Schools and university clubs that teach robotics want a small modular snake robot that students can build, program and take apart again. It should show on a desk how a wave running along a chain of joints moves a body that has no wheels or legs. Students write the wave themselves, watch it crawl forward and back, and then rebuild the chain in other ways. It runs untethered, indoors, on dry and fairly smooth desks and floors. It gets picked up and squeezed by hand, and it goes back into a storage box after each lesson.

The kit is a low-priced product, and cost matters at every choice. The maker is a small workshop that cuts, bends, mills, turns, prints and paints. It has the usual outside suppliers for mouldings, castings, circuit boards, catalogue hardware, and hobby and electronic parts.

| Need | Target or limit |
|---|---|
| Volume | 100 robots a year |
| Joints | three powered joints in three like modules |
| Travel of each joint | at least 150° |
| Crawl on a desk, both ways | at least 20 mm/s |
| Supply | 6 V nominal, from household cells on board |
| Power while crawling | 3.6 W |
| Size when straight, over everything | at most 300 x 80 x 80 mm |
| Mass with cells | at most 400 g |
| Squeeze across any joint | 20 N, no lasting bend |
| Rebuilding | modules also join turned by a quarter turn |
| Repair | a joint's drive is changed with screwdriver and pliers, and the chain stays joined |

## Design

**What the wave asks of a joint**

The hardest pose is the arch, with the robot standing on its two ends. If it weighs 340 g and is 256 mm long, all the weight at midspan gives 3.3 N x 0.256 m / 4 = 0.21 N m. Spread evenly it gives half that. My estimate for the middle joint in the crawl is 0.16 N m, still to be tested. A swing of 40° either way in a 2 s cycle peaks at 40 x 2π / 2 = 126°/s.

A standard hobby servo stalls at 0.40 N m and runs free at 315°/s on 6 V. It brings its own gears, potentiometer and driver, and no motor and gearbox that I could assemble at this volume would be as cheap. In the crawl the cells sag to about 5.4 V, which leaves 0.36 N m and 283°/s. At 0.16 N m that is 283 x (1 - 0.16/0.36) = 157°/s. The normal step has margin. A long step of 50° needs all of it.

All three axes lie across the chain. Turning the middle one upright would let the robot steer, but only two joints would then carry the wave. With three, each 120° behind its neighbour, the wave is complete. Students can turn a module later, so the joining face is a 52 mm square with four M3 holes on a 30 mm square.

**Fitting a long servo into a short module**

The servo's shaft sits near one end of its case, and the tail lug reaches 37.4 mm from the shaft. I want a module 72 mm long with the axis midway, which puts the inner side of each end plate 34 mm from the axis. A servo lying along the chain would hit the plate. Standing upright, it would reach 3.4 mm below the module's lower edge, even with the axis raised 8 mm above the face's centre. At 47.5° the rounded lug stays 2.7 mm off the plate and 0.9 mm above the lower edge. The raised axis also puts that edge 34 mm down, so at 90° the fork's plate lands flat under the body and serves as the stop. Folding upward, the servo's own stop ends the travel.

A fork held only by the servo's horn would be simpler. But hold the robot out by one end, lying on its side, with its weight about 110 mm beyond the nearest joint, and that joint sees 3.3 N x 110 mm = 0.36 N m of tilt. On the servo's 6 mm long plain bearing that is a couple of 60 N. A second pivot 39 mm away cuts it to 9 N. That pivot is a 4 mm shoulder screw clamped to the fork, turning greased in a 4.1 mm hole in the body. It floats 1.1 mm one way and 0.9 mm the other, so up to 0.9 mm of error across the hinge does not load the servo.

**Frames from one sheet**

Three hundred of each module piece a year will not carry moulding tools. Laser-cut and bent 5052-H32 aluminium, 2 mm thick and painted black, needs none. The squeeze settles the thickness. A fork with a free end is weakest across the middle of its plate, where the window leaves 8 mm of metal: 20 N x 35 mm / (8 x 2² / 6) = 131 MPa. The alloy yields at 160 MPa or more. In 1.5 mm sheet the same sum gives about 230 MPa.

The fork is a U. The body needs an end plate, an outer arm and a servo seat in between. The seat reaches 55 mm back from the end face, too long to be cut and folded out of a 52 mm plate. So the body is two pieces, a servo carrier and a pivot bracket, bolted flange to flange through close 3.1 mm holes that keep shaft and pivot in line. Every bend has a 2 mm inside radius. Holes that must line up, or that lie near a bend, are drilled after bending.

**Cells and controller in the middle**

At the tail, the board and cells would leave all modules evenly spaced, but the first servo's 300 mm lead would have to cross two moving joints. Between modules two and three, no lead crosses more than one. The price is a long middle link: 36 + 10 + 1.6 + 12 + 16 + 36 = 111.6 mm between axes, against 72 mm.

Four AA cells side by side measure 58 mm, wider than the face, so I use AAA in a bought flat holder. It sits in a channel-shaped battery bracket whose ears grip the third fork from the sides, because the cells block any bolt through that fork's plate. The fork's plate closes the bay 0.3 mm above the holder and keeps the cells in. The holder's own contacts are bare at its ends, sunk 0.6 mm and only 1.6 mm off the floor, where a paper clip could short the cells and make them hot. A 0.25 mm polypropylene film therefore covers each end, with a notch for the leads. Glue doesn't hold on this plastic, but the holder is made of it too, so a soldering iron welds the film on at its corners and its middle, clear of the contacts and before the cells go in. It stays 0.75 mm off the floor.

The 52 mm FR4 board is clamped between 10 mm and 12 mm brass spacers. Servo plugs stand 16.5 mm off it, more than the 10 mm gap, so they rise through the window in the body's end plate.

When all three servos start, each looks like 6 V / 0.8 A = 7.5 ohm. With about 1 ohm in the cells that makes 6 / (2.5 + 1) = 1.7 A at 4.3 V. The slide switch is rated at 0.5 A, so it only works the gates of two transistors. The logic has its own diode, reservoir and 3.3 V regulator to ride through the dip.

**Getting the servos in last**

With fork and body pinned together, only 14 mm is free between the seat and the fork's horn arm, and a servo is 40 mm tall. It cannot go in along its shaft. The seat is therefore open on its lower side, and the servo slides in sideways against the upper flank. The horn follows from outside, through a 9 mm hole in the fork. A servo tester holds the shaft at the joint's angle meanwhile. With 25 teeth and a horn that fits either way round, it lands within 3.6° of zero, and the controller stores the rest.

The second body's frame is bolted up first and takes the central stack, then the other frames are joined and pinned. Servos three and one go in, and their leads are plugged in through the still empty second module. Servo two, its plug, the battery plug and two cable ties finish the job.

**Check against the brief**

- Volume: met. The 1000 frame pieces for 100 robots a year need no dedicated tools.
- Joints: met, three in like modules.
- Travel: 174° by layout after the controller's margins. No lead crosses the first joint, so only its sleeve can take from that. At the middle joint it depends on one thin nut, which the servo's lug should pass by about 0.7 mm, and on about 5 mm of spare lead. The third joint has a lead across it too. To be tested at all three, with sleeves on.
- Crawl: to be tested, both ways. I estimate 57 mm a cycle, or 28 mm/s.
- Supply: met, four AAA cells in series: 4 x 1.5 = 6 V.
- Power: to be tested. An estimated 0.6 A at 6 V is 3.6 W, with nothing in hand for the drag of the sleeves. Any drag puts it over, so the wave must then be slowed, at the cost of some crawling speed.
- Size: met without sleeves, against 300 x 80 x 80 mm. It is 255.6 mm long and 59.8 mm wide over screws. The frame is 53.5 mm high at the servo seats, and the arched lead brings that to about 65 mm. The sleeves must fit in what is left: 44 mm in length, 20 mm in width and 15 mm in height.
- Mass: 340 g by estimate without sleeves, to be weighed with them.
- Squeeze: to be tested. The sums give about 130 MPa in the fork and 120 MPa in the carrier, but the fork's upper bars and strip take more than their share, and the servo's plastic parts lie in the path too. The upper strip is half as far from the axis as the lower. If it takes two thirds, it sees 2/3 x 20 x 35 / (4 x 2² / 6) = 175 MPa and may yield. The split has to be worked out before release, and the strip widened if need be.
- Quarter turns: met where two modules meet face to face. The third fork, held by its sides, cannot turn in its bracket. There the two must turn together on the four spacers, and whether the leads allow it has to be tried. A turned module's pivot screw stands 4 mm past its face, so it will rub on the desk and needs a smooth cap, which isn't in the model yet.
- Repair: not shown yet, and the sleeves must come off with the same two tools. Screwdriver, with a slotted and a cross blade, and pliers do the mechanical work and the chain stays joined. Holding the new shaft while its horn goes on would take a servo tester as a third tool, so in a repair the controller has to do it. Its program needs a hold command beside the students' wave, given from the computer they program with, still to be written and tried. It must turn that one servo to the joint's angle and send the others no pulses. The new servo is therefore plugged in before its horn goes on. Two lug bolts and three horn screws free a servo. For servo one or three, servo two must also come out to reach the plug, and a cable tie is cut and replaced.
- Price: not costed. Parts and workshop time have to be added up before release.

Some weak spots stay open, the pinching above all. Changing cells means undoing four bolts, and the buyer has yet to say whether that will do. Running time on AAA cells is unproven and has to be measured in the crawl. The joints are open and can pinch: 0.40 N m at 34 mm is 12 N, and more nearer the axis. A soft sleeve must keep fingers out of each joint and its open end plate; what it takes from travel, torque and crawl has to be tested. The only stop is the slide switch.

**Joints still uncovered**

The sleeves are not in the model that follows. Safe handling is therefore missed, and that holds up the release. Still to be worked out are their material, folds that follow a joint 90° either way, and a fastening that opens for repair. The trial of the turned bracket, which needs no new part, holds up the release too.

design.py (build123d, millimetres) builds the pieces and their assembly, and ends with product, the parts list, where each made piece names the folder of its shop programs. Its other words: bodies: what moves as one, the first standing still; joins: how the copies of a body hold; joints: a tree, each at 0 in the pose drawn; cables: drawn only; order: each copy with the way it comes from, and how far; show: about six seconds of the product at work; in_place: wound, tied or threaded where it sits; yearly: how many are made in a year; spec: the ratings, loads, sizes and flows of such a product; drives: what moves each axis; balances: it walks, flies, swims or balances. Part 1 of 2:

FILE: design.py
"""A crawling chain of three MY1 hinge modules, with its controller and cells between the second and the third."""

import math

from build123d import *


# A module's own frame: origin on its axis, x toward the body's end plate, y from the horn to the pivot, z up.

# Sheet
SHEET = 2
BEND_R = 2  # one thickness, the least for 5052
BEND_LAND = 3.2  # flat metal between a bend and a window, which lies on the die's shoulder
M3_CLEAR, M3_CLOSE = 3.3, 3.1  # a screw in close holes locates what it joins
LEAD_IN = 0.3

# Module
FACE = 52  # side of the square joining face
HALF_LENGTH = 36  # axis to either joining face
FACE_Z = -8  # the face's centre lies below the axis
TOP, BOTTOM = FACE_Z + FACE / 2, FACE_Z - FACE / 2
PLATE_X = HALF_LENGTH - SHEET  # inner side of an end plate
BEND_X = PLATE_X - BEND_R  # where the arms run into their bends
JOIN_PITCH = 30
JOIN_HOLES = [(y * JOIN_PITCH / 2, FACE_Z + z * JOIN_PITCH / 2) for z in (1, -1) for y in (-1, 1)]
CROSS_LONG, CROSS_WIDE, WINDOW_R = 44, 20, 2  # the cross-shaped window of an end plate
CROSS_SPAN = FACE - 2 * (SHEET + BEND_R + BEND_LAND)  # across the fork it ends short of the bends

# Truss arm, the same on fork and pivot bracket
HEAD_R = 10.5
UPPER_KNEE_X, LOWER_KNEE_X = 17, 17.5
HEEL_Z = -30.5  # the lower edge where it enters the bend
BAR_SLOPE = (TOP - HEAD_R) / (BEND_X - UPPER_KNEE_X)
THROAT_Z = 6  # half the window's height beside the head
THROAT_UPPER_X, THROAT_LOWER_X, WINDOW_X, WINDOW_LOW_Z = 19, 20, BEND_X - BEND_LAND, -18.5
BOLT_X = 29.5
UPPER_BOLT_Z, SIDE_BOLT_Z = 13.5, -21.5
SIDE_HOLES = [(BOLT_X, UPPER_BOLT_Z), (BOLT_X, SIDE_BOLT_Z)]
HUB_HOLE = 9
HORN_SCREW_R, HORN_SCREW_D, HORN_PILOT = 7.5, 2, 1.6  # the screws form one diameter of thread in the sheet

# Body: pivot bracket and servo carrier
ARM_PLAY = 1.1  # between fork and pivot bracket: outlasts 0.9 of bending, sheet, servo and horn, and 0.16 of paint
IDLE_Y = FACE / 2 - SHEET - ARM_PLAY  # outer side of the pivot bracket's arm
SPLIT_Y = -8  # where carrier and pivot bracket meet
SEAT_Y = SPLIT_Y - SHEET  # the servo's lugs lie here
CARRIER_EDGE_Y = -28
EAR_X, EAR_HEIGHT, EAR_R = 26, 8.5, 2
BRACE_FOOT_X, BRACE_TOP_X = 15, 31  # the slope that the carrier's brace and the ears share
EAR_HOLES = [(BOLT_X, UPPER_BOLT_Z), (BOLT_X, 2 * FACE_Z - UPPER_BOLT_Z)]
CARRIER_WINDOW_Y = -23.5
SERVO_ANGLE = 47.5
CROWN_R, RAIL, BRACE_RAIL, BRACE_X = 19.5, 14, 16, 28  # the rails are measured from the servo's centre line
SEAT_PLAY = 0.2  # at each end of the servo; its upper flank lies against the seat, which sets its shaft in line with the pivot
TOE_R = 8

# Futaba S3003, standard servo size; x along the case from the shaft, z up the shaft from the lugs' underside
SERVO_L, SERVO_W, SERVO_NOSE = 40.4, 19.8, 10
SERVO_MID = SERVO_L / 2 - SERVO_NOSE
SERVO_BELOW, SERVO_ABOVE, BOSS_TOP, SPLINE_TOP = 26.5, 9, 10, 13.7
LUG_SPAN, LUG_W, LUG_T, LUG_PITCH, LUG_ROW = 54.5, 18, 2.5, 48, 10
LUG_HOLES = [(SERVO_MID + x * LUG_PITCH / 2, y * LUG_ROW / 2) for x in (-1, 1) for y in (1, -1)]
CASE_SCREWS = [(SERVO_MID + x * 18, y * 7.6) for x in (-1, 1) for y in (1, -1)]
CASE_SCREW_L, CASE_SCREW_SINK = 26, 1.4
GROMMET_Z, GROMMET_OUT = -23, 2
SPLINE_D, SPLINE_TEETH, JOURNAL_D, JOURNAL_L = 5.9, 25, 6, 6  # Futaba 25-tooth spline
HORN_D, HORN_T, HORN_RING = 21, 2, 0.6
HORN_Z = FACE / 2 + SEAT_Y  # the disc's underside lies on the fork
CENTRE_SCREW_Z, CENTRE_SCREW_L = HORN_Z + 0.2, 8
HORN_SCREW_L = 5  # after its tip is cut off

# M3 x 8 slotted screws, ISO 4032 nuts, ISO 7089 washers
BOLT_L, FLAT_HEAD_H, PAN_HEAD_H, SUNK_HEAD_H = 8, 1.4, 1.8, 1.65
NUT_AF, NUT_H, WASHER_T = 5.5, 2.4, 0.5
THIN_NUT_H = 1.5  # ISO 4035, at the one joining bolt that the tail lug of servo 2 passes at full fold

# Idle pivot: the nut clamps the fork against the screw's shoulder, and the pivot bracket turns and floats on that shoulder
SHOULDER_D, SHOULDER_L, PIVOT_HEAD_D, PIVOT_HEAD_H = 4, 4, 7, 1.8  # as DIN 923 M3
PIVOT_THREAD_L = 6
PIVOT_HOLE = 4.1  # reamed and greased

# Central stack, along x from the body of module 2
SHORT_SPACER, LONG_SPACER, SPACER_AF = 10, 12, 5
STUD_L, SPACER_BORE = 5, 8  # of the long spacer
BOARD, BOARD_T, BOARD_R, BOARD_HOLE = 52, 1.6, 2.5, 3.2
BOARD_X = HALF_LENGTH + SHORT_SPACER + BOARD_T  # its solder side
WEB_X = BOARD_X + LONG_SPACER  # outer side of the battery bracket's web
BAY = 16  # from there to the face of fork 3
J3_X = WEB_X + BAY + HALF_LENGTH

# Battery bracket; x from the web's outer side
BRACKET_PLAY = 0.2  # on each side of fork 3; the bolts draw the ears in
BRACKET_Y = FACE / 2 + BRACKET_PLAY + SHEET
BRACKET_SIDE, BRACKET_EAR_R = 20.5, 4
BRACKET_HOLES = [(BAY + HALF_LENGTH - x, z) for x, z in SIDE_HOLES]
TRUSS_X0, TRUSS_X1, TRUSS_HALF, TRUSS_BAR = SHEET + BEND_R + BEND_LAND, 17, 21.5, 3.2
HOLDER_BOLT_Y = 20
HOLDER_Z = FACE_Z + 1  # the holder's lower end stays 1 off the floor, and its contacts there 1.6
HOLDER_HOLES = [(side * HOLDER_BOLT_Y, HOLDER_Z) for side in (-1, 1)]

# Holder for four AAA cells (IEC LR03); x from the bracket's web, z along the cells
HOLDER_L, HOLDER_W, HOLDER_H, HOLDER_WALL = 52, 48, 12.2, 1.8
HOLDER_LIFT, HOLDER_FLOOR, HOLDER_BOSS_D = 1.5, 1.6, 7.6  # its two screw bosses lift its back over the screw heads in the web
HOLDER_SEAT = HOLDER_LIFT + HOLDER_FLOOR  # the bottom of the troughs
HOLDER_SCREW_X, HOLDER_SINK_D = HOLDER_SEAT - 0.7, 5.7  # the heads of its screws lie this low, clear of the cells' sleeves
HOLDER_END = HOLDER_L / 2 - HOLDER_WALL  # inner side of an end wall
CELL_D, CELL_L, CELL_PITCH = 10.3, 44.3, 11.6
TROUGH = 10.6
CELL_X = HOLDER_SEAT + TROUGH / 2
CELLS = [((k - 1.5) * CELL_PITCH, 1 if k % 2 else -1) for k in range(4)]  # y, and the way the plus pole points
EYELETS = [(y, end) for end in (1, -1) for y, _ in CELLS][1:]
EYELET_D, EYELET_RIM, EYELET_RECESS = 2.2, 0.4, 1  # the rims lie sunk, so nothing flat bridges them
SPRING_L = 2 * HOLDER_END - EYELET_RIM - CELL_L  # as fitted, 9 free
SLOT_X = 5.5
FILM_T, FILM_NOTCH = 0.25, 3  # the film over each end; its notch for the leads is as wide as the land between two eyelets' recesses

# Parts on the board that plugs and fingers meet: x, y, turn; x toward the horns and y up from the board's centre
PITCH, PIN, PIN_HOLE, PIN_TAIL = 2.54, 0.64, 1, 2.8
SOCKET = 0.6  # between the leaves of a crimp contact, which grip the pin
SERVO_ROW_Y = 5
SERVO_PORTS = [(-19 + k * PITCH, SERVO_ROW_Y, 90) for k in range(8)]  # RB7 to RB0
USED_PORTS = [SERVO_PORTS[k] for k in (3, 7, 5)]  # of servos 1, 2 and 3; none shares a programming line
BOX_HEADER_AT, SWITCH_AT, POWER_AT = (-1, 12.7, 0), (-19.5, 22.3, 0), (15, 6.7, 0)
SERIAL_AT, PROGRAM_AT = (14.3, -5.5, -90), (5.3, 9.7, 0)  # the programming header is on the back
SERIAL_WAYS, PROGRAM_WAYS = 4, 5
RED_LAMP_AT, GREEN_LAMP_AT = (-22.7, 14.3, 90), (22.5, 10.3, 90)
LAMP_LIFT = 1
HEADER_BASE, SERVO_PLUG_L, POWER_BASE, POWER_PLUG_L = 2.5, 14, 3.2, 13

# Leads and ties
WIRE_D, SLEEVE_D, LAY = 1.3, 2.3, 18  # LAY: one twist of the battery pair
TIE_X, TIE_W, TIE_T = 21, 2.5, 1
BAR_ANGLE = math.degrees(math.atan(BAR_SLOPE))
BAR_W = (HEAD_R + BAR_SLOPE * (THROAT_UPPER_X - UPPER_KNEE_X) - THROAT_Z) * math.cos(math.radians(BAR_ANGLE))

BEND_1, BEND_2, BEND_3 = 38.5, -21, 37.5
# Travel: the fork's plate meets the body; the servo's own stop. With its trim, the controller halts each joint 1 degree short of them and keeps 174 degrees at least.
FOLD_DOWN, FOLD_UP = 90, -90


def moved(point, by, angle):
    """A point in a side view, so far along a direction."""
    return point[0] + by * math.cos(math.radians(angle)), point[1] + by * math.sin(math.radians(angle))


def beside_servo(along, across):
    """A point of the servo's frame in the module's side view."""
    return moved(moved((0, 0), along, -SERVO_ANGLE), across, 90 - SERVO_ANGLE)


def on_rail(across, x=None, z=None):
    """The point at x or z on a line that runs beside the servo."""
    s, c = math.sin(math.radians(SERVO_ANGLE)), math.cos(math.radians(SERVO_ANGLE))
    return (x, (across - x * s) / c) if z is None else ((across - z * c) / s, z)


def folded(*corners):
    """The sheet seen from above, through the corners of its outer side, turning left."""
    with BuildSketch(Plane.XY.offset(BOTTOM)) as section:
        with BuildLine():
            FilletPolyline(*corners, radius=BEND_R + SHEET)
            offset(amount=SHEET, side=Side.LEFT)
        make_face()
    return section.sketch


def arm_sketch():
    """Side view of a truss arm, from its head to its bend."""
    with BuildSketch() as arm:
        with BuildLine():
            Polyline((0, HEAD_R), (UPPER_KNEE_X, HEAD_R), (BEND_X, TOP), (BEND_X, HEEL_Z), (LOWER_KNEE_X, -HEAD_R), (0, -HEAD_R))
            ThreePointArc((0, -HEAD_R), (-HEAD_R, 0), (0, HEAD_R))
        make_face()
        with BuildSketch(mode=Mode.SUBTRACT) as window:
            window_top = THROAT_Z + BAR_SLOPE * (WINDOW_X - THROAT_UPPER_X)
            Polygon((0, -THROAT_Z), (THROAT_LOWER_X, -THROAT_Z), (WINDOW_X, WINDOW_LOW_Z), (WINDOW_X, window_top), (THROAT_UPPER_X, THROAT_Z), (0, THROAT_Z), align=None)
            Circle(HEAD_R + 0.5, mode=Mode.SUBTRACT)
            fillet(window.vertices(), 0.8)
    return arm.sketch


def cross_sketch():
    """The window of an end plate, as (y, z)."""
    with BuildSketch() as cross:
        with Locations((0, FACE_Z)):
            Rectangle(CROSS_SPAN, CROSS_WIDE)
            Rectangle(CROSS_WIDE, CROSS_LONG)
        fillet(cross.vertices(), WINDOW_R)
    return cross.sketch


def plate_band():
    """What an end plate and its bends take up in a side view."""
    with BuildSketch() as band:
        with Locations((BEND_X, FACE_Z)):
            Rectangle(BEND_R + SHEET, FACE, align=(Align.MIN, Align.CENTER))
    return band.sketch


def heel(outer_y):
    """The wedge that an arm's slanted lower edge takes out of its bend."""
    way, sections = math.copysign(1, outer_y), []
    for k in range(5):
        turn = math.radians(90 * k / 4)
        radial = Vector(math.sin(turn), way * math.cos(turn), 0)
        edge = Vector(BEND_X, outer_y - way * (BEND_R + SHEET), HEEL_Z + (BOTTOM - HEEL_Z) * k / 4)
        inner, outer, down = edge + radial * (BEND_R - 0.5), edge + radial * (BEND_R + SHEET + 0.5), Vector(0, 0, BOTTOM - 1 - edge.Z)
        sections.append(Wire.make_polygon([inner, outer, outer + down, inner + down]))
    return Solid.make_loft(sections)


def side_plane(y):
    """Takes (x, z) sketches; its normal points to -y."""
    return Plane.XZ.offset(-y)


def make_fork():
    """Part C. Its plate lies toward +x and its horn arm on +y; it is fitted turned about z."""
    with BuildPart() as fork:
        extrude(folded((-HEAD_R, -FACE / 2), (HALF_LENGTH, -FACE / 2), (HALF_LENGTH, FACE / 2), (-HEAD_R, FACE / 2)), FACE, dir=(0, 0, 1))
        extrude(Plane.XZ * (arm_sketch() + plate_band()), FACE, both=True, mode=Mode.INTERSECT)
        add([heel(-FACE / 2), heel(FACE / 2)], mode=Mode.SUBTRACT)
        extrude(Plane.YZ.offset(PLATE_X) * cross_sketch(), SHEET, dir=(1, 0, 0), mode=Mode.SUBTRACT)
        with Locations(Plane.YZ.offset(HALF_LENGTH)), Locations(*JOIN_HOLES):
            Hole(M3_CLEAR / 2, SHEET)
        with Locations(Plane.XZ):
            with Locations(*SIDE_HOLES):
                Hole(M3_CLEAR / 2, FACE)
            with Locations((0, HORN_SCREW_R), (0, -HORN_SCREW_R)):
                Hole(HORN_PILOT / 2, FACE)
        with Locations(side_plane(-FACE / 2)):
            Hole(M3_CLOSE / 2, SHEET)
        with Locations(Plane((0, FACE / 2, 0), z_dir=(0, 1, 0))):
            CounterSinkHole(HUB_HOLE / 2, HUB_HOLE / 2 + LEAD_IN, SHEET, 90)
    return fork.part


def ear_sketch():
    """Side view of the pivot bracket's two ears."""
    with BuildSketch() as ears:
        tip_z = TOP - (TOP - HEAD_R) * (BRACE_TOP_X - EAR_X) / (BRACE_TOP_X - BRACE_FOOT_X)
        Polygon((EAR_X, TOP - EAR_HEIGHT), (BEND_X, TOP - EAR_HEIGHT), (BEND_X, TOP), (BRACE_TOP_X, TOP), (EAR_X, tip_z), align=None)
        fillet(ears.vertices().group_by(Axis.X)[0], EAR_R)
        mirror(about=Plane.XZ.offset(-FACE_Z))
    return ears.sketch


def bracket_window_sketch():
    """The pivot bracket's share of the cross, as (y, z); it runs out through the ears' bend."""
    with BuildSketch() as window:
        with Locations((SPLIT_Y - 1, FACE_Z)):
            Rectangle(IDLE_Y - SHEET - BEND_R - BEND_LAND - SPLIT_Y + 1, CROSS_WIDE, align=(Align.MIN, Align.CENTER))
            Rectangle(CROSS_WIDE / 2 - SPLIT_Y + 1, CROSS_LONG, align=(Align.MIN, Align.CENTER))
        fillet(window.vertices().filter_by(lambda v: v.X > 0), WINDOW_R)
    return window.sketch


def make_pivot_bracket():
    with BuildPart() as bracket:
        extrude(folded((EAR_X, SPLIT_Y), (HALF_LENGTH, SPLIT_Y), (HALF_LENGTH, IDLE_Y), (-HEAD_R, IDLE_Y)), FACE, dir=(0, 0, 1))
        with BuildPart(mode=Mode.INTERSECT):
            extrude(Plane.XZ * (arm_sketch() + plate_band()), FACE, dir=(0, 1, 0))
            extrude(Plane.XZ * (ear_sketch() + plate_band()), FACE, dir=(0, -1, 0))
        add(heel(IDLE_Y), mode=Mode.SUBTRACT)
        extrude(Plane.YZ.offset(BEND_X) * bracket_window_sketch(), BEND_R + SHEET, dir=(1, 0, 0), mode=Mode.SUBTRACT)
        with Locations(Plane.YZ.offset(HALF_LENGTH)), Locations(*[(y, z) for y, z in JOIN_HOLES if y > 0]):
            Hole(M3_CLEAR / 2, SHEET)
        with Locations(side_plane(SPLIT_Y)), Locations(*EAR_HOLES):
            Hole(M3_CLOSE / 2, SHEET)
        with Locations(side_plane(IDLE_Y - SHEET)):
            with Locations(*SIDE_HOLES):
                Hole(M3_CLEAR / 2, SHEET)
            CounterSinkHole(PIVOT_HOLE / 2, PIVOT_HOLE / 2 + LEAD_IN, SHEET, 90)
    return bracket.part


def seat_sketch():
    """Side view of the carrier: the slanted seat, open below, and the brace above it."""
    half, nose, tail = SERVO_W / 2, -SERVO_NOSE - SEAT_PLAY, SERVO_L - SERVO_NOSE + SEAT_PLAY
    crown = [beside_servo(-math.sqrt(CROWN_R**2 - across**2), across) for across in (-half, 0, RAIL)]
    brace_z = HEAD_R - 4.5
    with BuildSketch() as seat:
        with BuildLine():
            ThreePointArc(*crown)
            Polyline(crown[2], on_rail(RAIL, z=HEAD_R), (BRACE_FOOT_X, HEAD_R), (BRACE_TOP_X, TOP), (BEND_X, TOP), (BEND_X, BOTTOM), on_rail(-half, z=BOTTOM),
                     beside_servo(tail, -half), beside_servo(tail, half), beside_servo(nose, half), beside_servo(nose, -half), crown[0])
        make_face()
        fillet(seat.vertices().group_by(Axis.Y)[0].sort_by(Axis.X)[0], TOE_R)
        with BuildSketch(mode=Mode.SUBTRACT) as window:
            corner = on_rail(BRACE_RAIL, z=brace_z)
            Polygon(corner, on_rail(BRACE_RAIL, x=BRACE_X), (BRACE_X, brace_z + BAR_SLOPE * (BRACE_X - corner[0]) - 1), align=None)
            fillet(window.vertices(), 0.8)
    return seat.sketch


def carrier_window_sketch():
    """The carrier's share of the cross, as (y, z); it runs right through the bend."""
    with BuildSketch() as window:
        with Locations((CARRIER_WINDOW_Y, FACE_Z)):
            Rectangle(SPLIT_Y + 1 - CARRIER_WINDOW_Y, CROSS_WIDE + 1, align=(Align.MIN, Align.CENTER))
        fillet(window.vertices().group_by(Axis.X)[0], WINDOW_R)
    return window.sketch


def make_servo_carrier():
    with BuildPart() as carrier:
        extrude(folded((HALF_LENGTH, CARRIER_EDGE_Y), (HALF_LENGTH, SPLIT_Y), (-CROWN_R, SPLIT_Y)), FACE + 2, dir=(0, 0, 1))
        extrude(Plane.XZ * (seat_sketch() + plate_band()), FACE, both=True, mode=Mode.INTERSECT)
        fillet(carrier.edges().filter_by(Axis.X).group_by(Axis.Y)[0], 1)
        extrude(Plane.YZ.offset(BEND_X) * carrier_window_sketch(), BEND_R + SHEET, dir=(1, 0, 0), mode=Mode.SUBTRACT)
        with Locations(Plane.YZ.offset(HALF_LENGTH)), Locations(*[(y, z) for y, z in JOIN_HOLES if y < 0]):
            Hole(M3_CLEAR / 2, SHEET)
        with Locations(side_plane(SEAT_Y)):
            with Locations(*EAR_HOLES):
                Hole(M3_CLOSE / 2, SHEET)
            with Locations(*[beside_servo(*hole) for hole in LUG_HOLES]):
                Hole(M3_CLEAR / 2, SHEET)
    return carrier.part


def truss_sketch():
    """Side view of the battery bracket, from its bend to its ears."""
    root, (upper, lower) = BEND_R + SHEET, BRACKET_HOLES
    with BuildSketch() as side:
        Polygon((root, BOTTOM), (TRUSS_X1, BOTTOM), moved(lower, BRACKET_EAR_R, -40), lower, (BRACKET_SIDE, lower[1]), (BRACKET_SIDE, upper[1]), upper,
                moved(upper, BRACKET_EAR_R, 80), (BRACKET_SIDE, TOP), (root, TOP), align=None)
        with Locations(upper, lower):
            Circle(BRACKET_EAR_R)
        with BuildSketch(mode=Mode.SUBTRACT) as windows:
            with Locations(((TRUSS_X0 + TRUSS_X1) / 2, FACE_Z)):
                Rectangle(TRUSS_X1 - TRUSS_X0, 2 * TRUSS_HALF)
            with Locations((TRUSS_X1, FACE_Z)):
                for lean in (-30, 30):
                    Rectangle(TRUSS_BAR, 2 * FACE, rotation=lean, mode=Mode.SUBTRACT)
            fillet(windows.vertices(), 0.6)
    return side.sketch


def make_battery_bracket():
    reach, root = BRACKET_HOLES[0][0] + BRACKET_EAR_R, BEND_R + SHEET
    with BuildPart() as bracket:
        extrude(folded((reach, BRACKET_Y), (0, BRACKET_Y), (0, -BRACKET_Y), (reach, -BRACKET_Y)), FACE, dir=(0, 0, 1))
        with BuildSketch(Plane.XZ):
            add(truss_sketch())
            with Locations((root / 2, FACE_Z)):
                Rectangle(root, FACE)
        extrude(amount=FACE, both=True, mode=Mode.INTERSECT)
        with Locations(Plane.YZ.offset(SHEET)), Locations(*JOIN_HOLES, *HOLDER_HOLES):
            Hole(M3_CLEAR / 2, SHEET)
        with Locations(Plane.XZ), Locations(*BRACKET_HOLES):
            Hole(M3_CLEAR / 2, FACE)
    return bracket.part


def pin_row(count, y=0):
    return [((k - (count - 1) / 2) * PITCH, y) for k in range(count)]


BOX_HEADER_PINS = pin_row(5) + pin_row(5, PITCH)
SOLDERED = [(BOX_HEADER_AT, BOX_HEADER_PINS), (SWITCH_AT, pin_row(3)), (POWER_AT, pin_row(3)), (SERIAL_AT, pin_row(SERIAL_WAYS)), (PROGRAM_AT, pin_row(PROGRAM_WAYS)),
            (RED_LAMP_AT, pin_row(2)), (GREEN_LAMP_AT, pin_row(2)), *[(port, pin_row(3)) for port in USED_PORTS]]


def make_controller_board():
    with BuildPart() as board:
        with BuildSketch():
            RectangleRounded(BOARD, BOARD, BOARD_R)
            with GridLocations(JOIN_PITCH, JOIN_PITCH, 2, 2):
                Circle(BOARD_HOLE / 2, mode=Mode.SUBTRACT)
            for (x, y, turn), pins in SOLDERED:
                with Locations(Location((x, y), turn)), Locations(*pins):
                    Circle(PIN_HOLE / 2, mode=Mode.SUBTRACT)
        extrude(amount=BOARD_T)
    return board.part


# Bought parts
STANDING = (Align.CENTER, Align.CENTER, Align.MIN)
HANGING = (Align.CENTER, Align.CENTER, Align.MAX)


def make_servo_case():
    nose, tail, seams = -SERVO_NOSE, SERVO_L - SERVO_NOSE, (-21.5, -2.5)
    with BuildPart() as case:
        with BuildSketch(Plane.XZ):
            Polygon((nose, -SERVO_BELOW), (tail, -SERVO_BELOW), (tail, SERVO_ABOVE - 4), (tail - 4, SERVO_ABOVE), (nose + 1.5, SERVO_ABOVE), (nose, SERVO_ABOVE - 2), align=None)
        extrude(amount=SERVO_W / 2, both=True)
        with BuildSketch(), Locations((SERVO_MID, 0)):
            RectangleRounded(SERVO_L, SERVO_W, 1)
        extrude(amount=SERVO_BELOW, both=True, mode=Mode.INTERSECT)
        for z in seams:  # between bottom cover, middle case and gear cover
            with BuildSketch(Plane.XY.offset(z)), Locations((SERVO_MID, 0)):
                Rectangle(SERVO_L + 2, SERVO_W + 2)
                RectangleRounded(SERVO_L - 0.5, SERVO_W - 0.5, 0.8, mode=Mode.SUBTRACT)
            extrude(amount=0.3, mode=Mode.SUBTRACT)
        with BuildSketch():  # the lugs, with their open holes
            with Locations((SERVO_MID, 0)):
                RectangleRounded(LUG_SPAN, LUG_W, 1.5)
            for x, y in LUG_HOLES:
                with Locations((x, y)):
                    Circle(2.1, mode=Mode.SUBTRACT)
                    Rectangle(5, 1.3, align=(Align.MAX if x < 0 else Align.MIN, Align.CENTER), mode=Mode.SUBTRACT)
        extrude(amount=LUG_T)
        with BuildSketch(Plane.XZ):  # a rib on each lug
            Polygon((nose - 6.5, LUG_T), (tail + 6.5, LUG_T), (tail, LUG_T + 2), (nose, LUG_T + 2), align=None)
        extrude(amount=0.7, both=True)
        with Locations((0, 0, SERVO_ABOVE)):
            Cylinder(6.3, BOSS_TOP - SERVO_ABOVE, align=STANDING)
            with Locations((17.5, 0)):  # the label's recess
                Box(14, 16, 0.2, align=HANGING, mode=Mode.SUBTRACT)
        with Locations((0, 0, BOSS_TOP)):
            Hole(JOURNAL_D / 2, JOURNAL_L + 0.1)
        with Locations((nose, 0, GROMMET_Z)):
            Box(GROMMET_OUT, 6.5, 3, align=(Align.MAX, Align.CENTER, Align.CENTER))
        with Locations(*[Plane((x, y, -SERVO_BELOW), z_dir=(0, 0, -1)) for x, y in CASE_SCREWS]):
            CounterBoreHole(1, 1.85, CASE_SCREW_SINK, CASE_SCREW_SINK + CASE_SCREW_L + 1)
    return case.part


def spline_sketch(d):
    """Futaba 25-tooth spline."""
    with BuildSketch() as spline:
        Polygon(*[moved((0, 0), d / 2 - 0.3 * (k % 2), 180 * k / SPLINE_TEETH) for k in range(2 * SPLINE_TEETH)], align=None)
    return spline.sketch


def make_servo_output():
    with BuildPart() as output:
        with Locations((0, 0, BOSS_TOP - JOURNAL_L)):
            Cylinder(JOURNAL_D / 2 - 0.03, JOURNAL_L + 0.2, align=STANDING)
        extrude(Plane.XY.offset(SPLINE_TOP) * spline_sketch(SPLINE_D), SPLINE_TOP - BOSS_TOP - 0.2, dir=(0, 0, -1))
        with Locations((0, 0, SPLINE_TOP)):
            Hole(1, 7.5)
    return output.part


def make_horn():
    """The servo's round horn, in the servo's frame; two of its twelve holes are opened for the screws."""
    with BuildPart() as horn:
        with BuildSketch(Plane.XZ):
            hub, foot, top = HUB_HOLE / 2 - 0.1, BOSS_TOP + 0.4, HORN_Z + HORN_T
            Polygon((1.4, foot), (hub - LEAD_IN, foot), (hub, foot + LEAD_IN), (hub, HORN_Z), (HORN_D / 2, HORN_Z), (HORN_D / 2, top - 0.4), (HORN_D / 2 - 0.4, top),
                    (hub, top), (hub - 0.3, top + HORN_RING), (3.2, top + HORN_RING), (3.2, CENTRE_SCREW_Z), (1.4, CENTRE_SCREW_Z), align=None)
        revolve(axis=Axis.Z)
        extrude(Plane.XY.offset(SPLINE_TOP) * spline_sketch(SPLINE_D + 0.04), SPLINE_TOP, dir=(0, 0, -1), mode=Mode.SUBTRACT)
        with Locations((0, 0, top)):
            with PolarLocations(HORN_SCREW_R, 4), Locations((0, -3.5), (0, 0), (0, 3.5)):
                Hole(0.65, HORN_T)
            with Locations((0, HORN_SCREW_R), (0, -HORN_SCREW_R)):
                Hole(HORN_SCREW_D / 2 + 0.1, HORN_T)
    return horn.part


def cross_head_screw(d, length, head_d, head_h, flange_d=0):
    with BuildPart() as screw:
        Cylinder(head_d / 2, head_h, align=STANDING)
        fillet(screw.edges().sort_by(Axis.Z)[-1], head_h / 2)
        if flange_d:
            Cylinder(flange_d / 2, 0.5, align=STANDING)
        Cylinder(d / 2, length, align=HANGING)
        chamfer(screw.edges().sort_by(Axis.Z)[0], 0.3)
        with Locations((0, 0, head_h)), PolarLocations(0, 2, angular_range=180):
            Box(0.55 * head_d, 0.5, 0.6 * head_h, align=HANGING, mode=Mode.SUBTRACT)
    return screw.part


def make_case_screw():
    return cross_head_screw(2, CASE_SCREW_L, 3.4, 1.3)


def make_horn_screw():
    return cross_head_screw(HORN_SCREW_D, HORN_SCREW_L, 3.6, 1.8, flange_d=5)


def make_centre_screw():
    return cross_head_screw(2.6, CENTRE_SCREW_L, 5.6, 2)


def slotted_screw(head_d, head_h, edge_r):
    with BuildPart() as screw:
        Cylinder(head_d / 2, head_h, align=STANDING)
        fillet(screw.edges().sort_by(Axis.Z)[-1], edge_r)
        Cylinder(1.5, BOLT_L, align=HANGING)
        chamfer(screw.edges().sort_by(Axis.Z)[0], 0.35)
        with Locations((0, 0, head_h)):
            Box(head_d, 0.8, 0.7, align=HANGING, mode=Mode.SUBTRACT)
    return screw.part


def make_flat_screw():
    return slotted_screw(5.5, FLAT_HEAD_H, 0.2)


def make_pan_screw():
    return slotted_screw(5.6, PAN_HEAD_H, 0.9)


def make_pivot_screw():
    with BuildPart() as screw:
        Cylinder(PIVOT_HEAD_D / 2, PIVOT_HEAD_H, align=STANDING)
        fillet(screw.edges().sort_by(Axis.Z)[-1], 0.4)
        Cylinder(SHOULDER_D / 2, SHOULDER_L, align=HANGING)
        Cylinder(1.5, SHOULDER_L + PIVOT_THREAD_L, align=HANGING)
        chamfer(screw.edges().sort_by(Axis.Z)[0], 0.35)
        with Locations((0, 0, PIVOT_HEAD_H)):
            Box(PIVOT_HEAD_D, 0.8, 0.9, align=HANGING, mode=Mode.SUBTRACT)
    return screw.part


def make_countersunk_screw():
    """ISO 2009; its length counts from the top of the head."""
    with BuildPart() as screw:
        with BuildSketch(Plane.XZ):
            Polygon((0, 0), (0, -BOLT_L), (1.15, -BOLT_L), (1.5, 0.35 - BOLT_L), (1.5, -SUNK_HEAD_H), (2.75, 1.25 - SUNK_HEAD_H), (2.75, 0), align=None)
        revolve(axis=Axis.Z)
        Box(6, 0.8, 0.7, align=HANGING, mode=Mode.SUBTRACT)
    return screw.part


def hexagon_nut(height):
    with BuildPart() as nut:
        Cylinder(3.2, height, align=STANDING)
        chamfer(nut.edges().filter_by(GeomType.CIRCLE), 0.45)
        with BuildSketch():
            RegularPolygon(NUT_AF / 2, 6, major_radius=False)
            Circle(1.5, mode=Mode.SUBTRACT)
        extrude(amount=height, mode=Mode.INTERSECT)
    return nut.part


def make_nut():
    return hexagon_nut(NUT_H)


def make_thin_nut():
    return hexagon_nut(THIN_NUT_H)


def make_washer():
    with BuildPart() as washer:
        Cylinder(3.5, WASHER_T, align=STANDING)
        Hole(1.6)
    return washer.part


def make_short_spacer():
    with BuildPart() as spacer:
        with BuildSketch():
            RegularPolygon(SPACER_AF / 2, 6, major_radius=False)
            Circle(1.5, mode=Mode.SUBTRACT)
        extrude(amount=SHORT_SPACER)
    return spacer.part


def make_long_spacer():
    with BuildPart() as spacer:
        with BuildSketch():
            RegularPolygon(SPACER_AF / 2, 6, major_radius=False)
        extrude(amount=LONG_SPACER)
        Cylinder(1.5, STUD_L, align=HANGING)
        chamfer(spacer.edges().sort_by(Axis.Z)[0], 0.35)
        with Locations((0, 0, LONG_SPACER)):
            Hole(1.5, SPACER_BORE)
    return spacer.part


def make_battery_holder():
    with BuildPart() as holder:
        with BuildSketch(Plane.XY.offset(-HOLDER_L / 2)) as outline:
            with Locations((HOLDER_LIFT, 0)):
                Rectangle(HOLDER_H, HOLDER_W, align=(Align.MIN, Align.CENTER))
            fillet(outline.vertices().group_by(Axis.X)[-1], 3)
        extrude(amount=HOLDER_L)
        with BuildSketch(), Locations(*[(CELL_X, y) for y, _ in CELLS]):  # the troughs
            Circle(TROUGH / 2)
            Rectangle(HOLDER_H, TROUGH, align=(Align.MIN, Align.CENTER))
        extrude(amount=HOLDER_END, both=True, mode=Mode.SUBTRACT)
        with Locations((CELL_X + 1, 0, 0)):  # the ribs are low, for a finger
            Box(HOLDER_H, 3 * CELL_PITCH, 2 * HOLDER_END, align=(Align.MIN, Align.CENTER, Align.CENTER), mode=Mode.SUBTRACT)
        with Locations(Plane.YZ), GridLocations(2 * HOLDER_BOLT_Y, 0, 2, 1):  # the screw bosses, countersunk from the troughs
            Cylinder(HOLDER_BOSS_D / 2, HOLDER_LIFT, align=STANDING)
            with Locations((0, 0, HOLDER_SCREW_X - SUNK_HEAD_H + HOLDER_SINK_D / 2 - 1.5)):
                CounterSinkHole(M3_CLEAR / 2, HOLDER_SINK_D / 2, HOLDER_H, 90)
        with Locations(*[Plane((CELL_X, y, end * HOLDER_L / 2), z_dir=(0, 0, end)) for y, end in EYELETS]):
            CounterBoreHole(EYELET_D / 2, 4.3, EYELET_RECESS, HOLDER_WALL)
        with Locations((CELL_X, CELLS[0][0], HOLDER_END)):  # the spring that has no eyelet sits on a stud
            Cone(2.6, 2.95, 1.5, align=HANGING)
        with Locations((CELL_X, -CELL_PITCH, HOLDER_L / 2), (SLOT_X, CELL_PITCH, HOLDER_L / 2)):  # for the link wire and the leads
            Box(6, 2.4, 3, align=HANGING, mode=Mode.SUBTRACT)
    return holder.part


def make_end_film():
    """Insulates the eyelets at one end of the holder; z = 0 is the holder's end face. Both ends take the same piece."""
    with BuildPart() as film:
        with BuildSketch():
            with Locations((HOLDER_LIFT + HOLDER_H / 2, 0)):
                RectangleRounded(HOLDER_H, HOLDER_W, 3)
            with Locations((0, CELL_PITCH)):
                Rectangle(SLOT_X + 3, FILM_NOTCH, align=(Align.MIN, Align.CENTER), mode=Mode.SUBTRACT)
        extrude(amount=FILM_T)
    return film.part


def make_holder_eyelet():
    """z = 0 is the inner side of the holder's wall."""
    with BuildPart() as eyelet:
        grip = HOLDER_WALL - EYELET_RECESS
        Cylinder(EYELET_D / 2, grip, align=STANDING)
        with Locations((0, 0, grip), (0, 0, -EYELET_RIM)):
            Cylinder(1.8, EYELET_RIM, align=STANDING)
        Hole(0.8)
    return eyelet.part


def make_holder_spring():
    with BuildPart() as spring:
        with BuildSketch(Plane.XZ):
            Polygon((3, 0), (3.5, 0), (2.3, SPRING_L), (1.8, SPRING_L), align=None)
        revolve(axis=Axis.Z)
    return spring.part


def make_cell():
    with BuildPart() as cell:
        Cylinder(CELL_D / 2, CELL_L - 1.2, align=STANDING)
        fillet(cell.edges().filter_by(GeomType.CIRCLE), 0.5)
        Cylinder(1.85, CELL_L, align=STANDING)
    return cell.part


def pins(places, top, size=PIN):
    """Square pins from under the board up to top; z = 0 is the board's face."""
    with BuildPart() as row:
        with Locations(*[(x, y, -PIN_TAIL) for x, y in places]):
            Box(size, size, PIN_TAIL + top, align=STANDING)
    return row.part


def angled_pins(places, height, tip_y):
    with BuildPart() as row:
        add(pins(places, height + PIN / 2))
        for x, y in places:
            with Locations((x, y, height)):
                Box(PIN, tip_y - y, PIN, align=(Align.CENTER, Align.MIN, Align.CENTER))
    return row.part


FORWARD = (Align.CENTER, Align.MIN, Align.MIN)


def make_box_header():
    """IEC 60603-13, ten ways, angled."""
    with BuildPart() as header:
        with Locations((0, 4.4, 0)):
            Box(20.3, 8.9, 8.9, align=FORWARD)
        with Locations((0, 6.8, 1.2)):
            Box(17.9, 7, 6.5, align=FORWARD, mode=Mode.SUBTRACT)
            Box(4.2, 7, 8, align=FORWARD, mode=Mode.SUBTRACT)
        add([angled_pins(pin_row(5), 3.2 + PITCH, 12.6), angled_pins(pin_row(5, PITCH), 3.2, 12.6)])
    return header.part


def kk_angled(ways):
    """KK 2.54, with its friction ramp under the pins."""
    with BuildPart() as header:
        with Locations((0, 0.6, 0)):
            Box(ways * PITCH, 1.5, 6, align=FORWARD)
        with Locations((0, 0.6, 1.4)):
            Box(ways * PITCH, 10.4, 0.9, align=FORWARD)
        add(angled_pins(pin_row(ways), 4.2, 10.2))
    return header.part


def make_angled_header():
    return kk_angled(SERIAL_WAYS)


def make_programming_header():
    return kk_angled(PROGRAM_WAYS)


def make_power_header():
    """KK 2.54, three ways; its back wall keys the plug."""
    with BuildPart() as header:
        Box(3 * PITCH, 5.8, POWER_BASE, align=STANDING)
        with Locations((0, -2.9, 0)):
            Box(2 * PITCH, 0.8, 9.5, align=FORWARD)
        add(pins(pin_row(3), 10.7))
    return header.part


def make_power_plug():
    with BuildPart() as plug:
        with Locations((0, -2.1, 0)):
            Box(8, 4.8, POWER_PLUG_L, align=FORWARD)
        with Locations(*[(x, -2.1, 0) for x in (-3.4, 3.4)]):  # ribs either side of the header's wall
            Box(1, 0.8, 7, align=(Align.CENTER, Align.MAX, Align.MIN))
        add(pins(pin_row(3), 8, SOCKET), mode=Mode.SUBTRACT)
        with Locations(*[(x, y, POWER_PLUG_L) for x, y in pin_row(3)]):
            Box(1.9, 2.6, 3, align=HANGING, mode=Mode.SUBTRACT)
    return plug.part


def make_servo_header():
    with BuildPart() as header:
        Box(3 * PITCH, 2.5, HEADER_BASE, align=STANDING)
        add(pins(pin_row(3), HEADER_BASE + 6))
    return header.part


def make_servo_plug():
    """Futaba J plug, with its key on the signal side."""
    with BuildPart() as plug:
        Box(7.8, 2.6, SERVO_PLUG_L, align=STANDING)
        with Locations((-4.3, 0.9, 0)):
            Box(1, 0.8, 9, align=STANDING)
        add(pins(pin_row(3), 6.5, SOCKET), mode=Mode.SUBTRACT)
        with Locations((0, 0, SERVO_PLUG_L)):
            Box(6.8, 1.7, 3, align=HANGING, mode=Mode.SUBTRACT)
    return plug.part


def make_switch_body():
    with BuildPart() as body:
        Box(10, 5.6, 4, align=STANDING)
        with Locations((0, 1.3, 0.8)):
            Box(5, 2, 2.4, align=FORWARD, mode=Mode.SUBTRACT)
        add(pins(pin_row(3), 0.5))
    return body.part


def make_switch_slider():
    with BuildPart() as slider:
        with Locations((1, 1.3, 0.8)):
            Box(3, 1.5, 2.4, align=FORWARD)
        with Locations((0.5, 2.8, 0.3)):
            Box(9, 1, 3.4, align=FORWARD)
            Box(2.5, 2.2, 3.4, align=FORWARD)
    return slider.part


def make_lamp():
    """3 mm LED, standing on its legs."""
    with BuildPart() as lamp:
        with Locations((0, 0, LAMP_LIFT)):
            Cylinder(1.5, 5.2, align=STANDING)
            fillet(lamp.edges().sort_by(Axis.Z)[-1], 1.45)
            Cylinder(1.9, 1, align=STANDING)
        add(pins(pin_row(2), LAMP_LIFT + 0.5))
    return lamp.part


def make_cable_tie():
    """Closed round a fork's bar and a lead; the origin is the bar's outer upper edge, and x runs along the bar."""
    inside = SHEET + WIRE_D + 0.2
    with BuildPart() as tie:
        with BuildSketch(Plane.YZ), Locations((-inside / 2, -BAR_W / 2)):
            RectangleRounded(inside + 2 * TIE_T, BAR_W + 2 * TIE_T, TIE_T)
            Rectangle(inside, BAR_W, mode=Mode.SUBTRACT)
        extrude(amount=TIE_W / 2, both=True)
        with Locations((0, 0.8, 0.5)):
            Box(4.6, 4.6, 4, align=STANDING)
        fillet(tie.edges().group_by(Axis.Z)[-1], 0.4)
    return tie.part


# Where things stand. The chain rests on the lower edges of its two end faces.
X, Y, Z = Vector(1, 0, 0), Vector(0, 1, 0), Vector(0, 0, 1)
ALONG_SERVO, ACROSS_SERVO = X.rotate(Axis.Y, SERVO_ANGLE), Z.rotate(Axis.Y, SERVO_ANGLE)


def chain(middle):
    """The frames of the three forks and the three bodies, from that of body 2."""
    fork_2, fork_3 = middle * Rot(0, -BEND_2, 0), middle * Pos(J3_X, 0, 0)
    body_1 = fork_2 * Pos(-2 * HALF_LENGTH, 0, 0)
    return [body_1 * Rot(0, -BEND_1, 0), fork_2, fork_3], [body_1, middle, fork_3 * Rot(0, BEND_3, 0)]


def point(frame, *place):
    return (frame * Pos(*place)).position


def heading(frame, way):
    return point(frame, *way) - frame.position


def resting():
    forks, bodies = chain(Location())
    nose, tail = point(forks[0], -HALF_LENGTH, 0, BOTTOM), point(bodies[2], HALF_LENGTH, 0, BOTTOM)
    tilt = Rot(0, math.degrees(math.atan2(tail.Z - nose.Z, tail.X - nose.X)), 0)
    return Pos(0, 0, -point(tilt, *nose).Z) * tilt


def seat(frame, place, up, x_dir=Z):
    """A screw's, nut's or spacer's place: its z points up, away from the work."""
    return frame * Plane(place, x_dir, up).location


def on_board(x, y, turn, lift=0):
    return BOARD_FRAME * Pos(x, y, BOARD_T + lift) * Rot(0, 0, turn)


MIDDLE = resting()
FORKS, BODIES = chain(MIDDLE)
SERVOS = [seat(body, (0, SEAT_Y, 0), -Y, ALONG_SERVO) for body in BODIES]
HORNS = [seat(fork, (0, SEAT_Y, 0), -Y, X) for fork in FORKS]
BOARD_FRAME = seat(MIDDLE, (BOARD_X, 0, FACE_Z), -X, -Y)
HOLDER = MIDDLE * Pos(WEB_X + SHEET, 0, HOLDER_Z)
TIES = [fork * Pos(-TIE_X, FACE / 2, HEAD_R + BAR_SLOPE * (TIE_X - UPPER_KNEE_X)) * Rot(0, BAR_ANGLE, 0) for fork in FORKS[1:]]
USED_LUGS = [[beside_servo(*LUG_HOLES[k]) for k in pair] for pair in ((0, 3), (1, 2), (0, 3))]  # one bolt a lug, on a diagonal
EYELET_SEATS = [seat(HOLDER, (CELL_X, y, end * HOLDER_END), Z * end, X) for y, end in EYELETS]

# The leads: points along each, in a body's frame, with the way from its black wire to its white one
LINKS = ["link 0", "link 1", "link 2", "link 3"]


def stretch(link, frame, rows):
    return [(LINKS[link], point(frame, *place), heading(frame, across)) for place, across in rows]


def through_tie(link, tie, way):
    return stretch(link, tie, [((way * x, -SHEET - WIRE_D / 2 - 0.1, -BAR_W / 2), Z) for x in (-1.5, 0, 1.5)])


def into_plug(port):
    return stretch(2, on_board(*port, HEADER_BASE + SERVO_PLUG_L), [((0, 0, z), -X) for z in (1, -2.5)])


GROMMET_SIDE = beside_servo(-SERVO_NOSE - GROMMET_OUT, 0)
GROMMET = ((GROMMET_SIDE[0], SEAT_Y - GROMMET_Z, GROMMET_SIDE[1]), -ACROSS_SERVO)
# A servo's lead is 300 long. Lead 1 arches over servo 2: 86 lie between its tie and its plug, and the full fold takes 81.
LEAD_1 = [
    *stretch(1, BODIES[0], [
        GROMMET, ((-11.5, 11.5, 10.3), (-1, 0.2, -1)), ((-15.1, 9, 7.3), (-0.7, 1, -0.3)), ((-15.2, 7.5, 1), Y), ((-10.3, 7.5, -5.8), Y), ((-3.8, 7, -13.8), ACROSS_SERVO), ((3.5, 7, -21.2), -Y),
        ((11.8, 6.5, -29.2), -Y), ((17, 6.5, -28.3), -Y), ((26.5, 6.5, -19.5), -Y), ((28, 6.5, -14.3), -Y), ((24.5, 6.5, -8.5), -Y), ((17, 7.5, 2.5), (0, -1, 1)), ((10.5, 10, 9.5), Z), ((5.3, 9, 13.7), Z),
        ((4.3, 3.7, 14.3), Z), ((9, -0.3, 12.3), Z), ((15.3, 0, 12), (0, -1, 1)), ((19, 2, 17), -Y), ((16.5, 4.5, 22), -Y), ((11.5, 6, 21), -Y), ((11.3, 6, 15.3), -Y), ((17.5, 4.5, 9.7), (0, -1, 1)),
        ((27, 5.5, 9.3), Z), ((35, 8, 10), Z)]),
    *stretch(1, FORKS[1], [((-32, 10.8, 11.3), Z), ((-29.5, 16, 12.3), Z), ((-26.8, 21, 12), Z)]),
    *through_tie(1, TIES[0], 1),
    *stretch(1, FORKS[1], [((-15.5, 21.5, 10.3), Z), ((-13.7, 15.5, 17), (1, 0.5, 0.3))]),
    *stretch(2, MIDDLE, [((-2.3, 8, 27.5), (0, 1, 1)), ((4.5, 5, 30.3), Y), ((12, 6.5, 26), Y), ((17, 11.5, 15.3), Y), ((19.3, 17, 5), (-1, 1, 0)), ((19.8, 17, -1.5), (-1, 0, -1)), ((23.3, 12.6, -3), -Z)]),
    *into_plug(USED_PORTS[0])]

LEAD_2 = [
    *stretch(2, MIDDLE, [
        GROMMET, ((-11.5, 11.5, 10.3), (-1, 0.2, -1)), ((-15.3, 9, 7.5), (-0.7, 1, -0.3)), ((-16, 8.5, 0), Y), ((-14.5, 9, -8), Y), ((-12.5, 9, -16), ACROSS_SERVO), ((-7.5, 8, -24), -Y), ((1.5, 7, -28.5), -Y),
        ((11.5, 7, -30.5), -Y), ((20, 7, -29), -Y), ((27.5, 7, -21.5), -Y), ((30, 7, -15), -Y), ((25, 7, -9.5), -Y), ((18.5, 6, -1.5), -Y), ((14, 3.5, 9), -Y), ((5.5, 1, 19.5), -Y),
        ((-5, 0, 21.5), -Y), ((-13.5, 0, 16), -Y), ((-16.5, 0.5, 6), -Y), ((-13, 1, -4.5), -Y), ((-5, 0.5, -15), -Y), ((3, 0, -24), -Y), ((11.5, -0.5, -30.5), -Y), ((20, -1, -29), -Y),
        ((27.5, -1, -21.5), -Y), ((30, -2.5, -15), -Y), ((26, -5, -9), (0, -1, -0.5)), ((20.5, -5.7, -3.3), (-0.5, -0.5, -1)), ((17.5, -3.2, 2), (-1, 0, -0.5)), ((20, 0.3, 3.3), (-1, 0, -1)), ((24.3, 1.2, -1.5), (-0.5, 0, -1))]),
    *into_plug(USED_PORTS[1])]
LEAD_3 = [
    *stretch(3, BODIES[2], [
        GROMMET, ((-9.5, 10, 11.3), -ACROSS_SERVO), ((-9.5, 4.5, 12.5), (0, 0, -1)), ((-11.5, -0.5, 10.5), (1, -1, -1)), ((-15.3, -3.3, 3), -Y), ((-11, -2, -6.5), -Y),
        ((-3.5, 1, -16), ACROSS_SERVO), ((3, 2, -23), Y), ((11.5, 3, -30.5), Y), ((20, 4, -29.5), Y), ((28, 5, -22), Y), ((30.5, 5, -14), Y), ((24, 4, -5.5), Y), ((13, 3, 6.5), Y),
        ((5, 2.5, 13.3), Y), ((-1.5, 3, 14), Y), ((-8.8, 4.5, 7.8), Y)]),
    *stretch(2, FORKS[2], [((-12, 8, 10), (0, 1, 1)), ((-13.5, 15, 6.5), Z), ((-15.5, 21.3, 7), Z)]),
    *through_tie(2, TIES[1], -1),
    *stretch(2, FORKS[2], [((-25.7, 21, 13), Z), ((-28.5, 18.3, 17), Z), ((-33.5, 17.5, 22), Z), ((-42, 17.5, 24.3), Z)]),
    *stretch(2, MIDDLE, [((52, 13, 26.5), Z), ((40, 9, 24.5), (0, -1, 1)), ((31, 7.5, 18.5), (-1, -1, 1)), ((25, 7.5, 9.5), (-1, -0.5, 0)), ((24, 6.5, 1), (-1, 0, -1))]),
    *into_plug(USED_PORTS[2])]
BATTERY_PAIR = [(67, 11.6, 17), (66.5, 11.6, 20.3), (63, 12.5, 21), (58, 17, 19.5), (55.5, 22, 11), (55, 24.5, -7), (55.5, 21, -22), (55.5, 14, -28.5), (55.5, 0, -29), (55.5, -14, -28.5),
                (56, -21, -22), (55.5, -24.5, -7), (55.5, -22.5, 5), (53, -18.5, 16), (48, -14.5, 20.5), (40, -14, 21), (32, -14.5, 20), (26.5, -14.5, 15.5), (24.3, -14, 10)]
PLUG_TAIL = [(7, 5.5), (2.5, 4.5), (0.2, 1), (0, -2.5)]  # of each wire, in a sleeve: height over the plug's middle, distance from its mouth


def cable(colour, links, places, d=WIRE_D):
    ways = [(places[min(k + 1, len(places) - 1)] - places[max(k - 1, 0)]).normalized() for k in range(len(places))]
    return {"d": d, "finish": colour + " plastic", "through": [[link, list(place), list(way)] for link, place, way in zip(links, places, ways)]}


def ribbon(lead):
    """Ground, supply and signal, side by side."""
    links, places, widths = zip(*lead)
    runs = [(places[min(k + 1, len(places) - 1)] - places[max(k - 1, 0)]).normalized() for k in range(len(places))]
    steps = [(width - run * width.dot(run)).normalized() * WIRE_D for width, run in zip(widths, runs)]
    return [cable(colour, links, [place + step * k for place, step in zip(places, steps)]) for k, colour in ((-1, "black"), (0, "#c0281e"), (1, "white"))]


def twisted_pair(places):
    """Red and black; they part at the plug, for its ways 1 and 2, and each enters it through a sleeve."""
    path = Spline(*[point(MIDDLE, *place) for place in places])
    count, step, red, black = round(4 * path.length / LAY), heading(MIDDLE, X), [], []
    for k in range(count + 1):
        run = path % (k / count)
        step = (step - run * step.dot(run)).normalized().rotate(Axis((0, 0, 0), run), 90 if k else 0)
        red.append(path @ (k / count) + step * WIRE_D / 2)
        black.append(path @ (k / count) - step * WIRE_D / 2)
    plug = on_board(*POWER_AT, POWER_BASE + POWER_PLUG_L)
    tails = [[point(plug, way, y, z) for y, z in PLUG_TAIL] for way in (-PITCH, 0)]
    wires = [cable(colour, [LINKS[2]] * len(wire), wire) for colour, wire in (("#d8324b", red + tails[0]), ("black", black + tails[1]))]
    return wires + [cable("#e8607a", [LINKS[2]] * len(tail), tail, SLEEVE_D) for tail in tails]


if __name__ == "__main__":
    fork, pivot_bracket, carrier = make_fork(), make_pivot_bracket(), make_servo_carrier()
    case, output, case_screw, horn, horn_screw, centre_screw = make_servo_case(), make_servo_output(), make_case_screw(), make_horn(), make_horn_screw(), make_centre_screw()
    flat_screw, pan_screw, nut, washer = make_flat_screw(), make_pan_screw(), make_nut(), make_washer()
    pivot_screw, countersunk_screw = make_pivot_screw(), make_countersunk_screw()
    short_spacer, long_spacer, cell, eyelet, spring, end_film = make_short_spacer(), make_long_spacer(), make_cell(), make_holder_eyelet(), make_holder_spring(), make_end_film()
    servo_header, servo_plug, lamp, tie = make_servo_header(), make_servo_plug(), make_lamp(), make_cable_tie()
    assembly = Compound(children=[
        *[frame * Rot(0, 0, 180) * fork for frame in FORKS],  # Fork
        *[body * pivot_bracket for body in BODIES],  # Pivot bracket
        *[body * carrier for body in BODIES],  # Servo carrier
        MIDDLE * Pos(WEB_X, 0, 0) * make_battery_bracket(),  # Battery bracket-1
        BOARD_FRAME * make_controller_board(),  # Controller board-1
        *[servo * case for servo in SERVOS],  # Servo case
        *[seat(servo, (x, y, CASE_SCREW_SINK - SERVO_BELOW), -Z, X) * case_screw for servo in SERVOS for x, y in CASE_SCREWS],  # Servo case screw
        *[frame * output for frame in HORNS],  # Servo output
        *[frame * horn for frame in HORNS],  # Horn
        *[frame * Pos(0, y, HORN_Z + HORN_T) * horn_screw for frame in HORNS for y in (HORN_SCREW_R, -HORN_SCREW_R)],  # Horn screw
        *[frame * Pos(0, 0, CENTRE_SCREW_Z) * centre_screw for frame in HORNS],  # Centre screw
        *[seat(body, (x, SEAT_Y, z), -Y, X) * flat_screw for body in BODIES for x, z in EAR_HOLES],  # Flat screw
        *[seat(body, (x, SPLIT_Y + SHEET, z), Y) * nut for body in BODIES for x, z in EAR_HOLES],  # Nut
        *[seat(body, (x, SEAT_Y - LUG_T, z), -Y, X) * flat_screw for body, lugs in zip(BODIES, USED_LUGS) for x, z in lugs],  # Flat screw
        *[seat(body, (x, SPLIT_Y, z), Y, ALONG_SERVO) * nut for body, lugs in zip(BODIES, USED_LUGS) for x, z in lugs],  # Nut
        *[seat(frame, (0, FACE / 2 - SHEET - SHOULDER_L, 0), -Y) * pivot_screw for frame in FORKS],  # Pivot screw
        *[seat(frame, (0, FACE / 2, 0), Y) * washer for frame in FORKS],  # Washer
        *[seat(frame, (0, FACE / 2 + WASHER_T, 0), Y) * nut for frame in FORKS],  # Nut
        *[seat(FORKS[2], (-x, side * BRACKET_Y, z), Y * side) * flat_screw for side in (-1, 1) for x, z in SIDE_HOLES],  # Flat screw
        *[seat(FORKS[2], (-x, side * (FACE / 2 - SHEET), z), Y * -side) * nut for side in (-1, 1) for x, z in SIDE_HOLES],  # Nut
        *[seat(HOLDER, (HOLDER_SCREW_X, side * HOLDER_BOLT_Y, 0), X) * countersunk_screw for side in (-1, 1)],  # Countersunk screw
        *[seat(HOLDER, (-SHEET, side * HOLDER_BOLT_Y, 0), -X) * nut for side in (-1, 1)],  # Nut
        *[seat(MIDDLE, (WEB_X + SHEET, y, z), X) * flat_screw for y, z in JOIN_HOLES],  # Flat screw
        *[seat(body, (PLATE_X, y, z), -X) * pan_screw for body in BODIES[:2] for y, z in JOIN_HOLES],  # Pan screw
        *[seat(FORKS[1], (-PLATE_X, *JOIN_HOLES[k]), X) * nut for k in (0, 1, 3)],  # Nut
        seat(FORKS[1], (-PLATE_X, *JOIN_HOLES[2]), X) * make_thin_nut(),  # Thin nut-1
        *[seat(MIDDLE, (HALF_LENGTH, y, z), X) * short_spacer for y, z in JOIN_HOLES],  # Short spacer
        *[seat(MIDDLE, (BOARD_X, y, z), X) * long_spacer for y, z in JOIN_HOLES],  # Long spacer
        HOLDER * make_battery_holder(),  # Battery holder-1
        *[place * eyelet for place in EYELET_SEATS],  # Holder eyelet
        *[seat(HOLDER, (CELL_X, y, -plus * HOLDER_END), Z * plus, X) * spring for y, plus in CELLS],  # Holder spring
        *[seat(HOLDER, (0, 0, end * HOLDER_L / 2), Z * end, X) * end_film for end in (1, -1)],  # End film
        *[seat(HOLDER, (CELL_X, y, plus * (SPRING_L - HOLDER_END)), Z * plus, X) * cell for y, plus in CELLS],  # Cell
        on_board(*BOX_HEADER_AT) * make_box_header(),  # Box header-1
        on_board(*SERIAL_AT) * make_angled_header(),  # Angled header-1
        on_board(*PROGRAM_AT, -BOARD_T) * Rot(0, 180, 0) * make_programming_header(),  # Programming header-1
        on_board(*POWER_AT) * make_power_header(),  # Power header-1
        on_board(*POWER_AT, POWER_BASE) * make_power_plug(),  # Power plug-1
        *[on_board(*port) * servo_header for port in USED_PORTS],  # Servo header
        *[on_board(*port, HEADER_BASE) * servo_plug for port in USED_PORTS],  # Servo plug
        on_board(*SWITCH_AT) * make_switch_body(),  # Switch body-1
        on_board(*SWITCH_AT) * make_switch_slider(),  # Switch slider-1
        on_board(*RED_LAMP_AT) * lamp,  # Red lamp-1
        on_board(*GREEN_LAMP_AT) * lamp,  # Green lamp-1
        *[place * tie for place in TIES],  # Cable tie
    ])


def copies(piece, *numbers):
    return [f"{piece}-{number}" for number in numbers]


def case_screws(m):
    return copies("Servo case screw", *range(4 * m - 3, 4 * m + 1))


def head_of(m):
    """What turns with the fork of module m."""
    return [f"Fork-{m}", f"Servo output-{m}", f"Horn-{m}", f"Centre screw-{m}", *copies("Horn screw", 2 * m - 1, 2 * m), f"Pivot screw-{m}", f"Washer-{m}", f"Nut-{12 + m}"]


def body_of(m):
    bolts = (2 * m - 1, 2 * m, 2 * m + 5, 2 * m + 6)  # ears and lugs; each nut has its bolt's number
    return [f"Pivot bracket-{m}", f"Servo carrier-{m}", f"Servo case-{m}", *case_screws(m), *copies("Flat screw", *bolts), *copies("Nut", *bolts)]


def put(names, frame, *moves):
    """A step of assembly; the moves lead from its place outward, in that frame."""
    return {"put": [names] if isinstance(names, str) else names, "path": [list(heading(frame, move)) for move in moves]}


def frame_steps(m):
    """Carrier and pivot bracket are bolted together."""
    body = BODIES[m - 1]
    return [{"put": [f"Pivot bracket-{m}"]}, put(f"Servo carrier-{m}", body, Y * -40), put(copies("Flat screw", 2 * m - 1, 2 * m), body, Y * -40),
            put(f"Nut-{2 * m - 1}", body, Y * 8, Z * 30), put(f"Nut-{2 * m}", body, Y * 8, Z * -30)]


def pivot_steps(m):
    """The pivot screw goes in from the horn side, through the empty seat; a driver through the fork's hub hole holds it while its nut is drawn tight."""
    body = BODIES[m - 1]
    return [put(f"Pivot screw-{m}", body, Y * -65), put(f"Washer-{m}", body, Y * 15), put(f"Nut-{12 + m}", body, Y * 15)]


def servo_steps(m):
    """The servo slides sideways into its open seat, up to its flank; its lug bolts are driven from the horn side while long-nose jaws hold their nuts.

    Zero: a servo tester holds the shaft at the joint's angle while the horn goes through the fork onto the spline, whichever way round fits better.
    That leaves 3.6 degrees at most, which the controller stores as the joint's trim.
    """
    body = BODIES[m - 1]
    return [put([f"Servo case-{m}", f"Servo output-{m}", *case_screws(m)], SERVOS[m - 1], Y * -20.5, X * 70),
            put(copies("Flat screw", 2 * m + 5, 2 * m + 6), body, Y * -40), put(f"Nut-{2 * m + 5}", body, Y * 8, (-5, 0, 5), Z * 30), put(f"Nut-{2 * m + 6}", body, Y * 12, Z * -30),
            put(f"Horn-{m}", body, Y * -20), put(copies("Horn screw", 2 * m - 1, 2 * m), body, Y * -20), put(f"Centre screw-{m}", body, Y * -20)]


def male(d, pitch, length, start=0):
    return [{"male": True, "d": d, "pitch": pitch, "from": [0, 0, -start], "to": [0, 0, -length]}]


def female(z0, z1):
    return [{"male": False, "d": 3, "pitch": 0.5, "from": [0, 0, z0], "to": [0, 0, z1]}]


def bought(name, finish, material, grams, **more):
    return {"bought": name, "finish": finish, "material": material, "grams": grams, **more}


FRAME = {"material": "aluminium 5052-H32", "finish": "black paint"}
SERVO = "Futaba S3003 hobby servo, 4.8 to 6 V, 0.8 A at stall, with gearbox, potentiometer and driver"
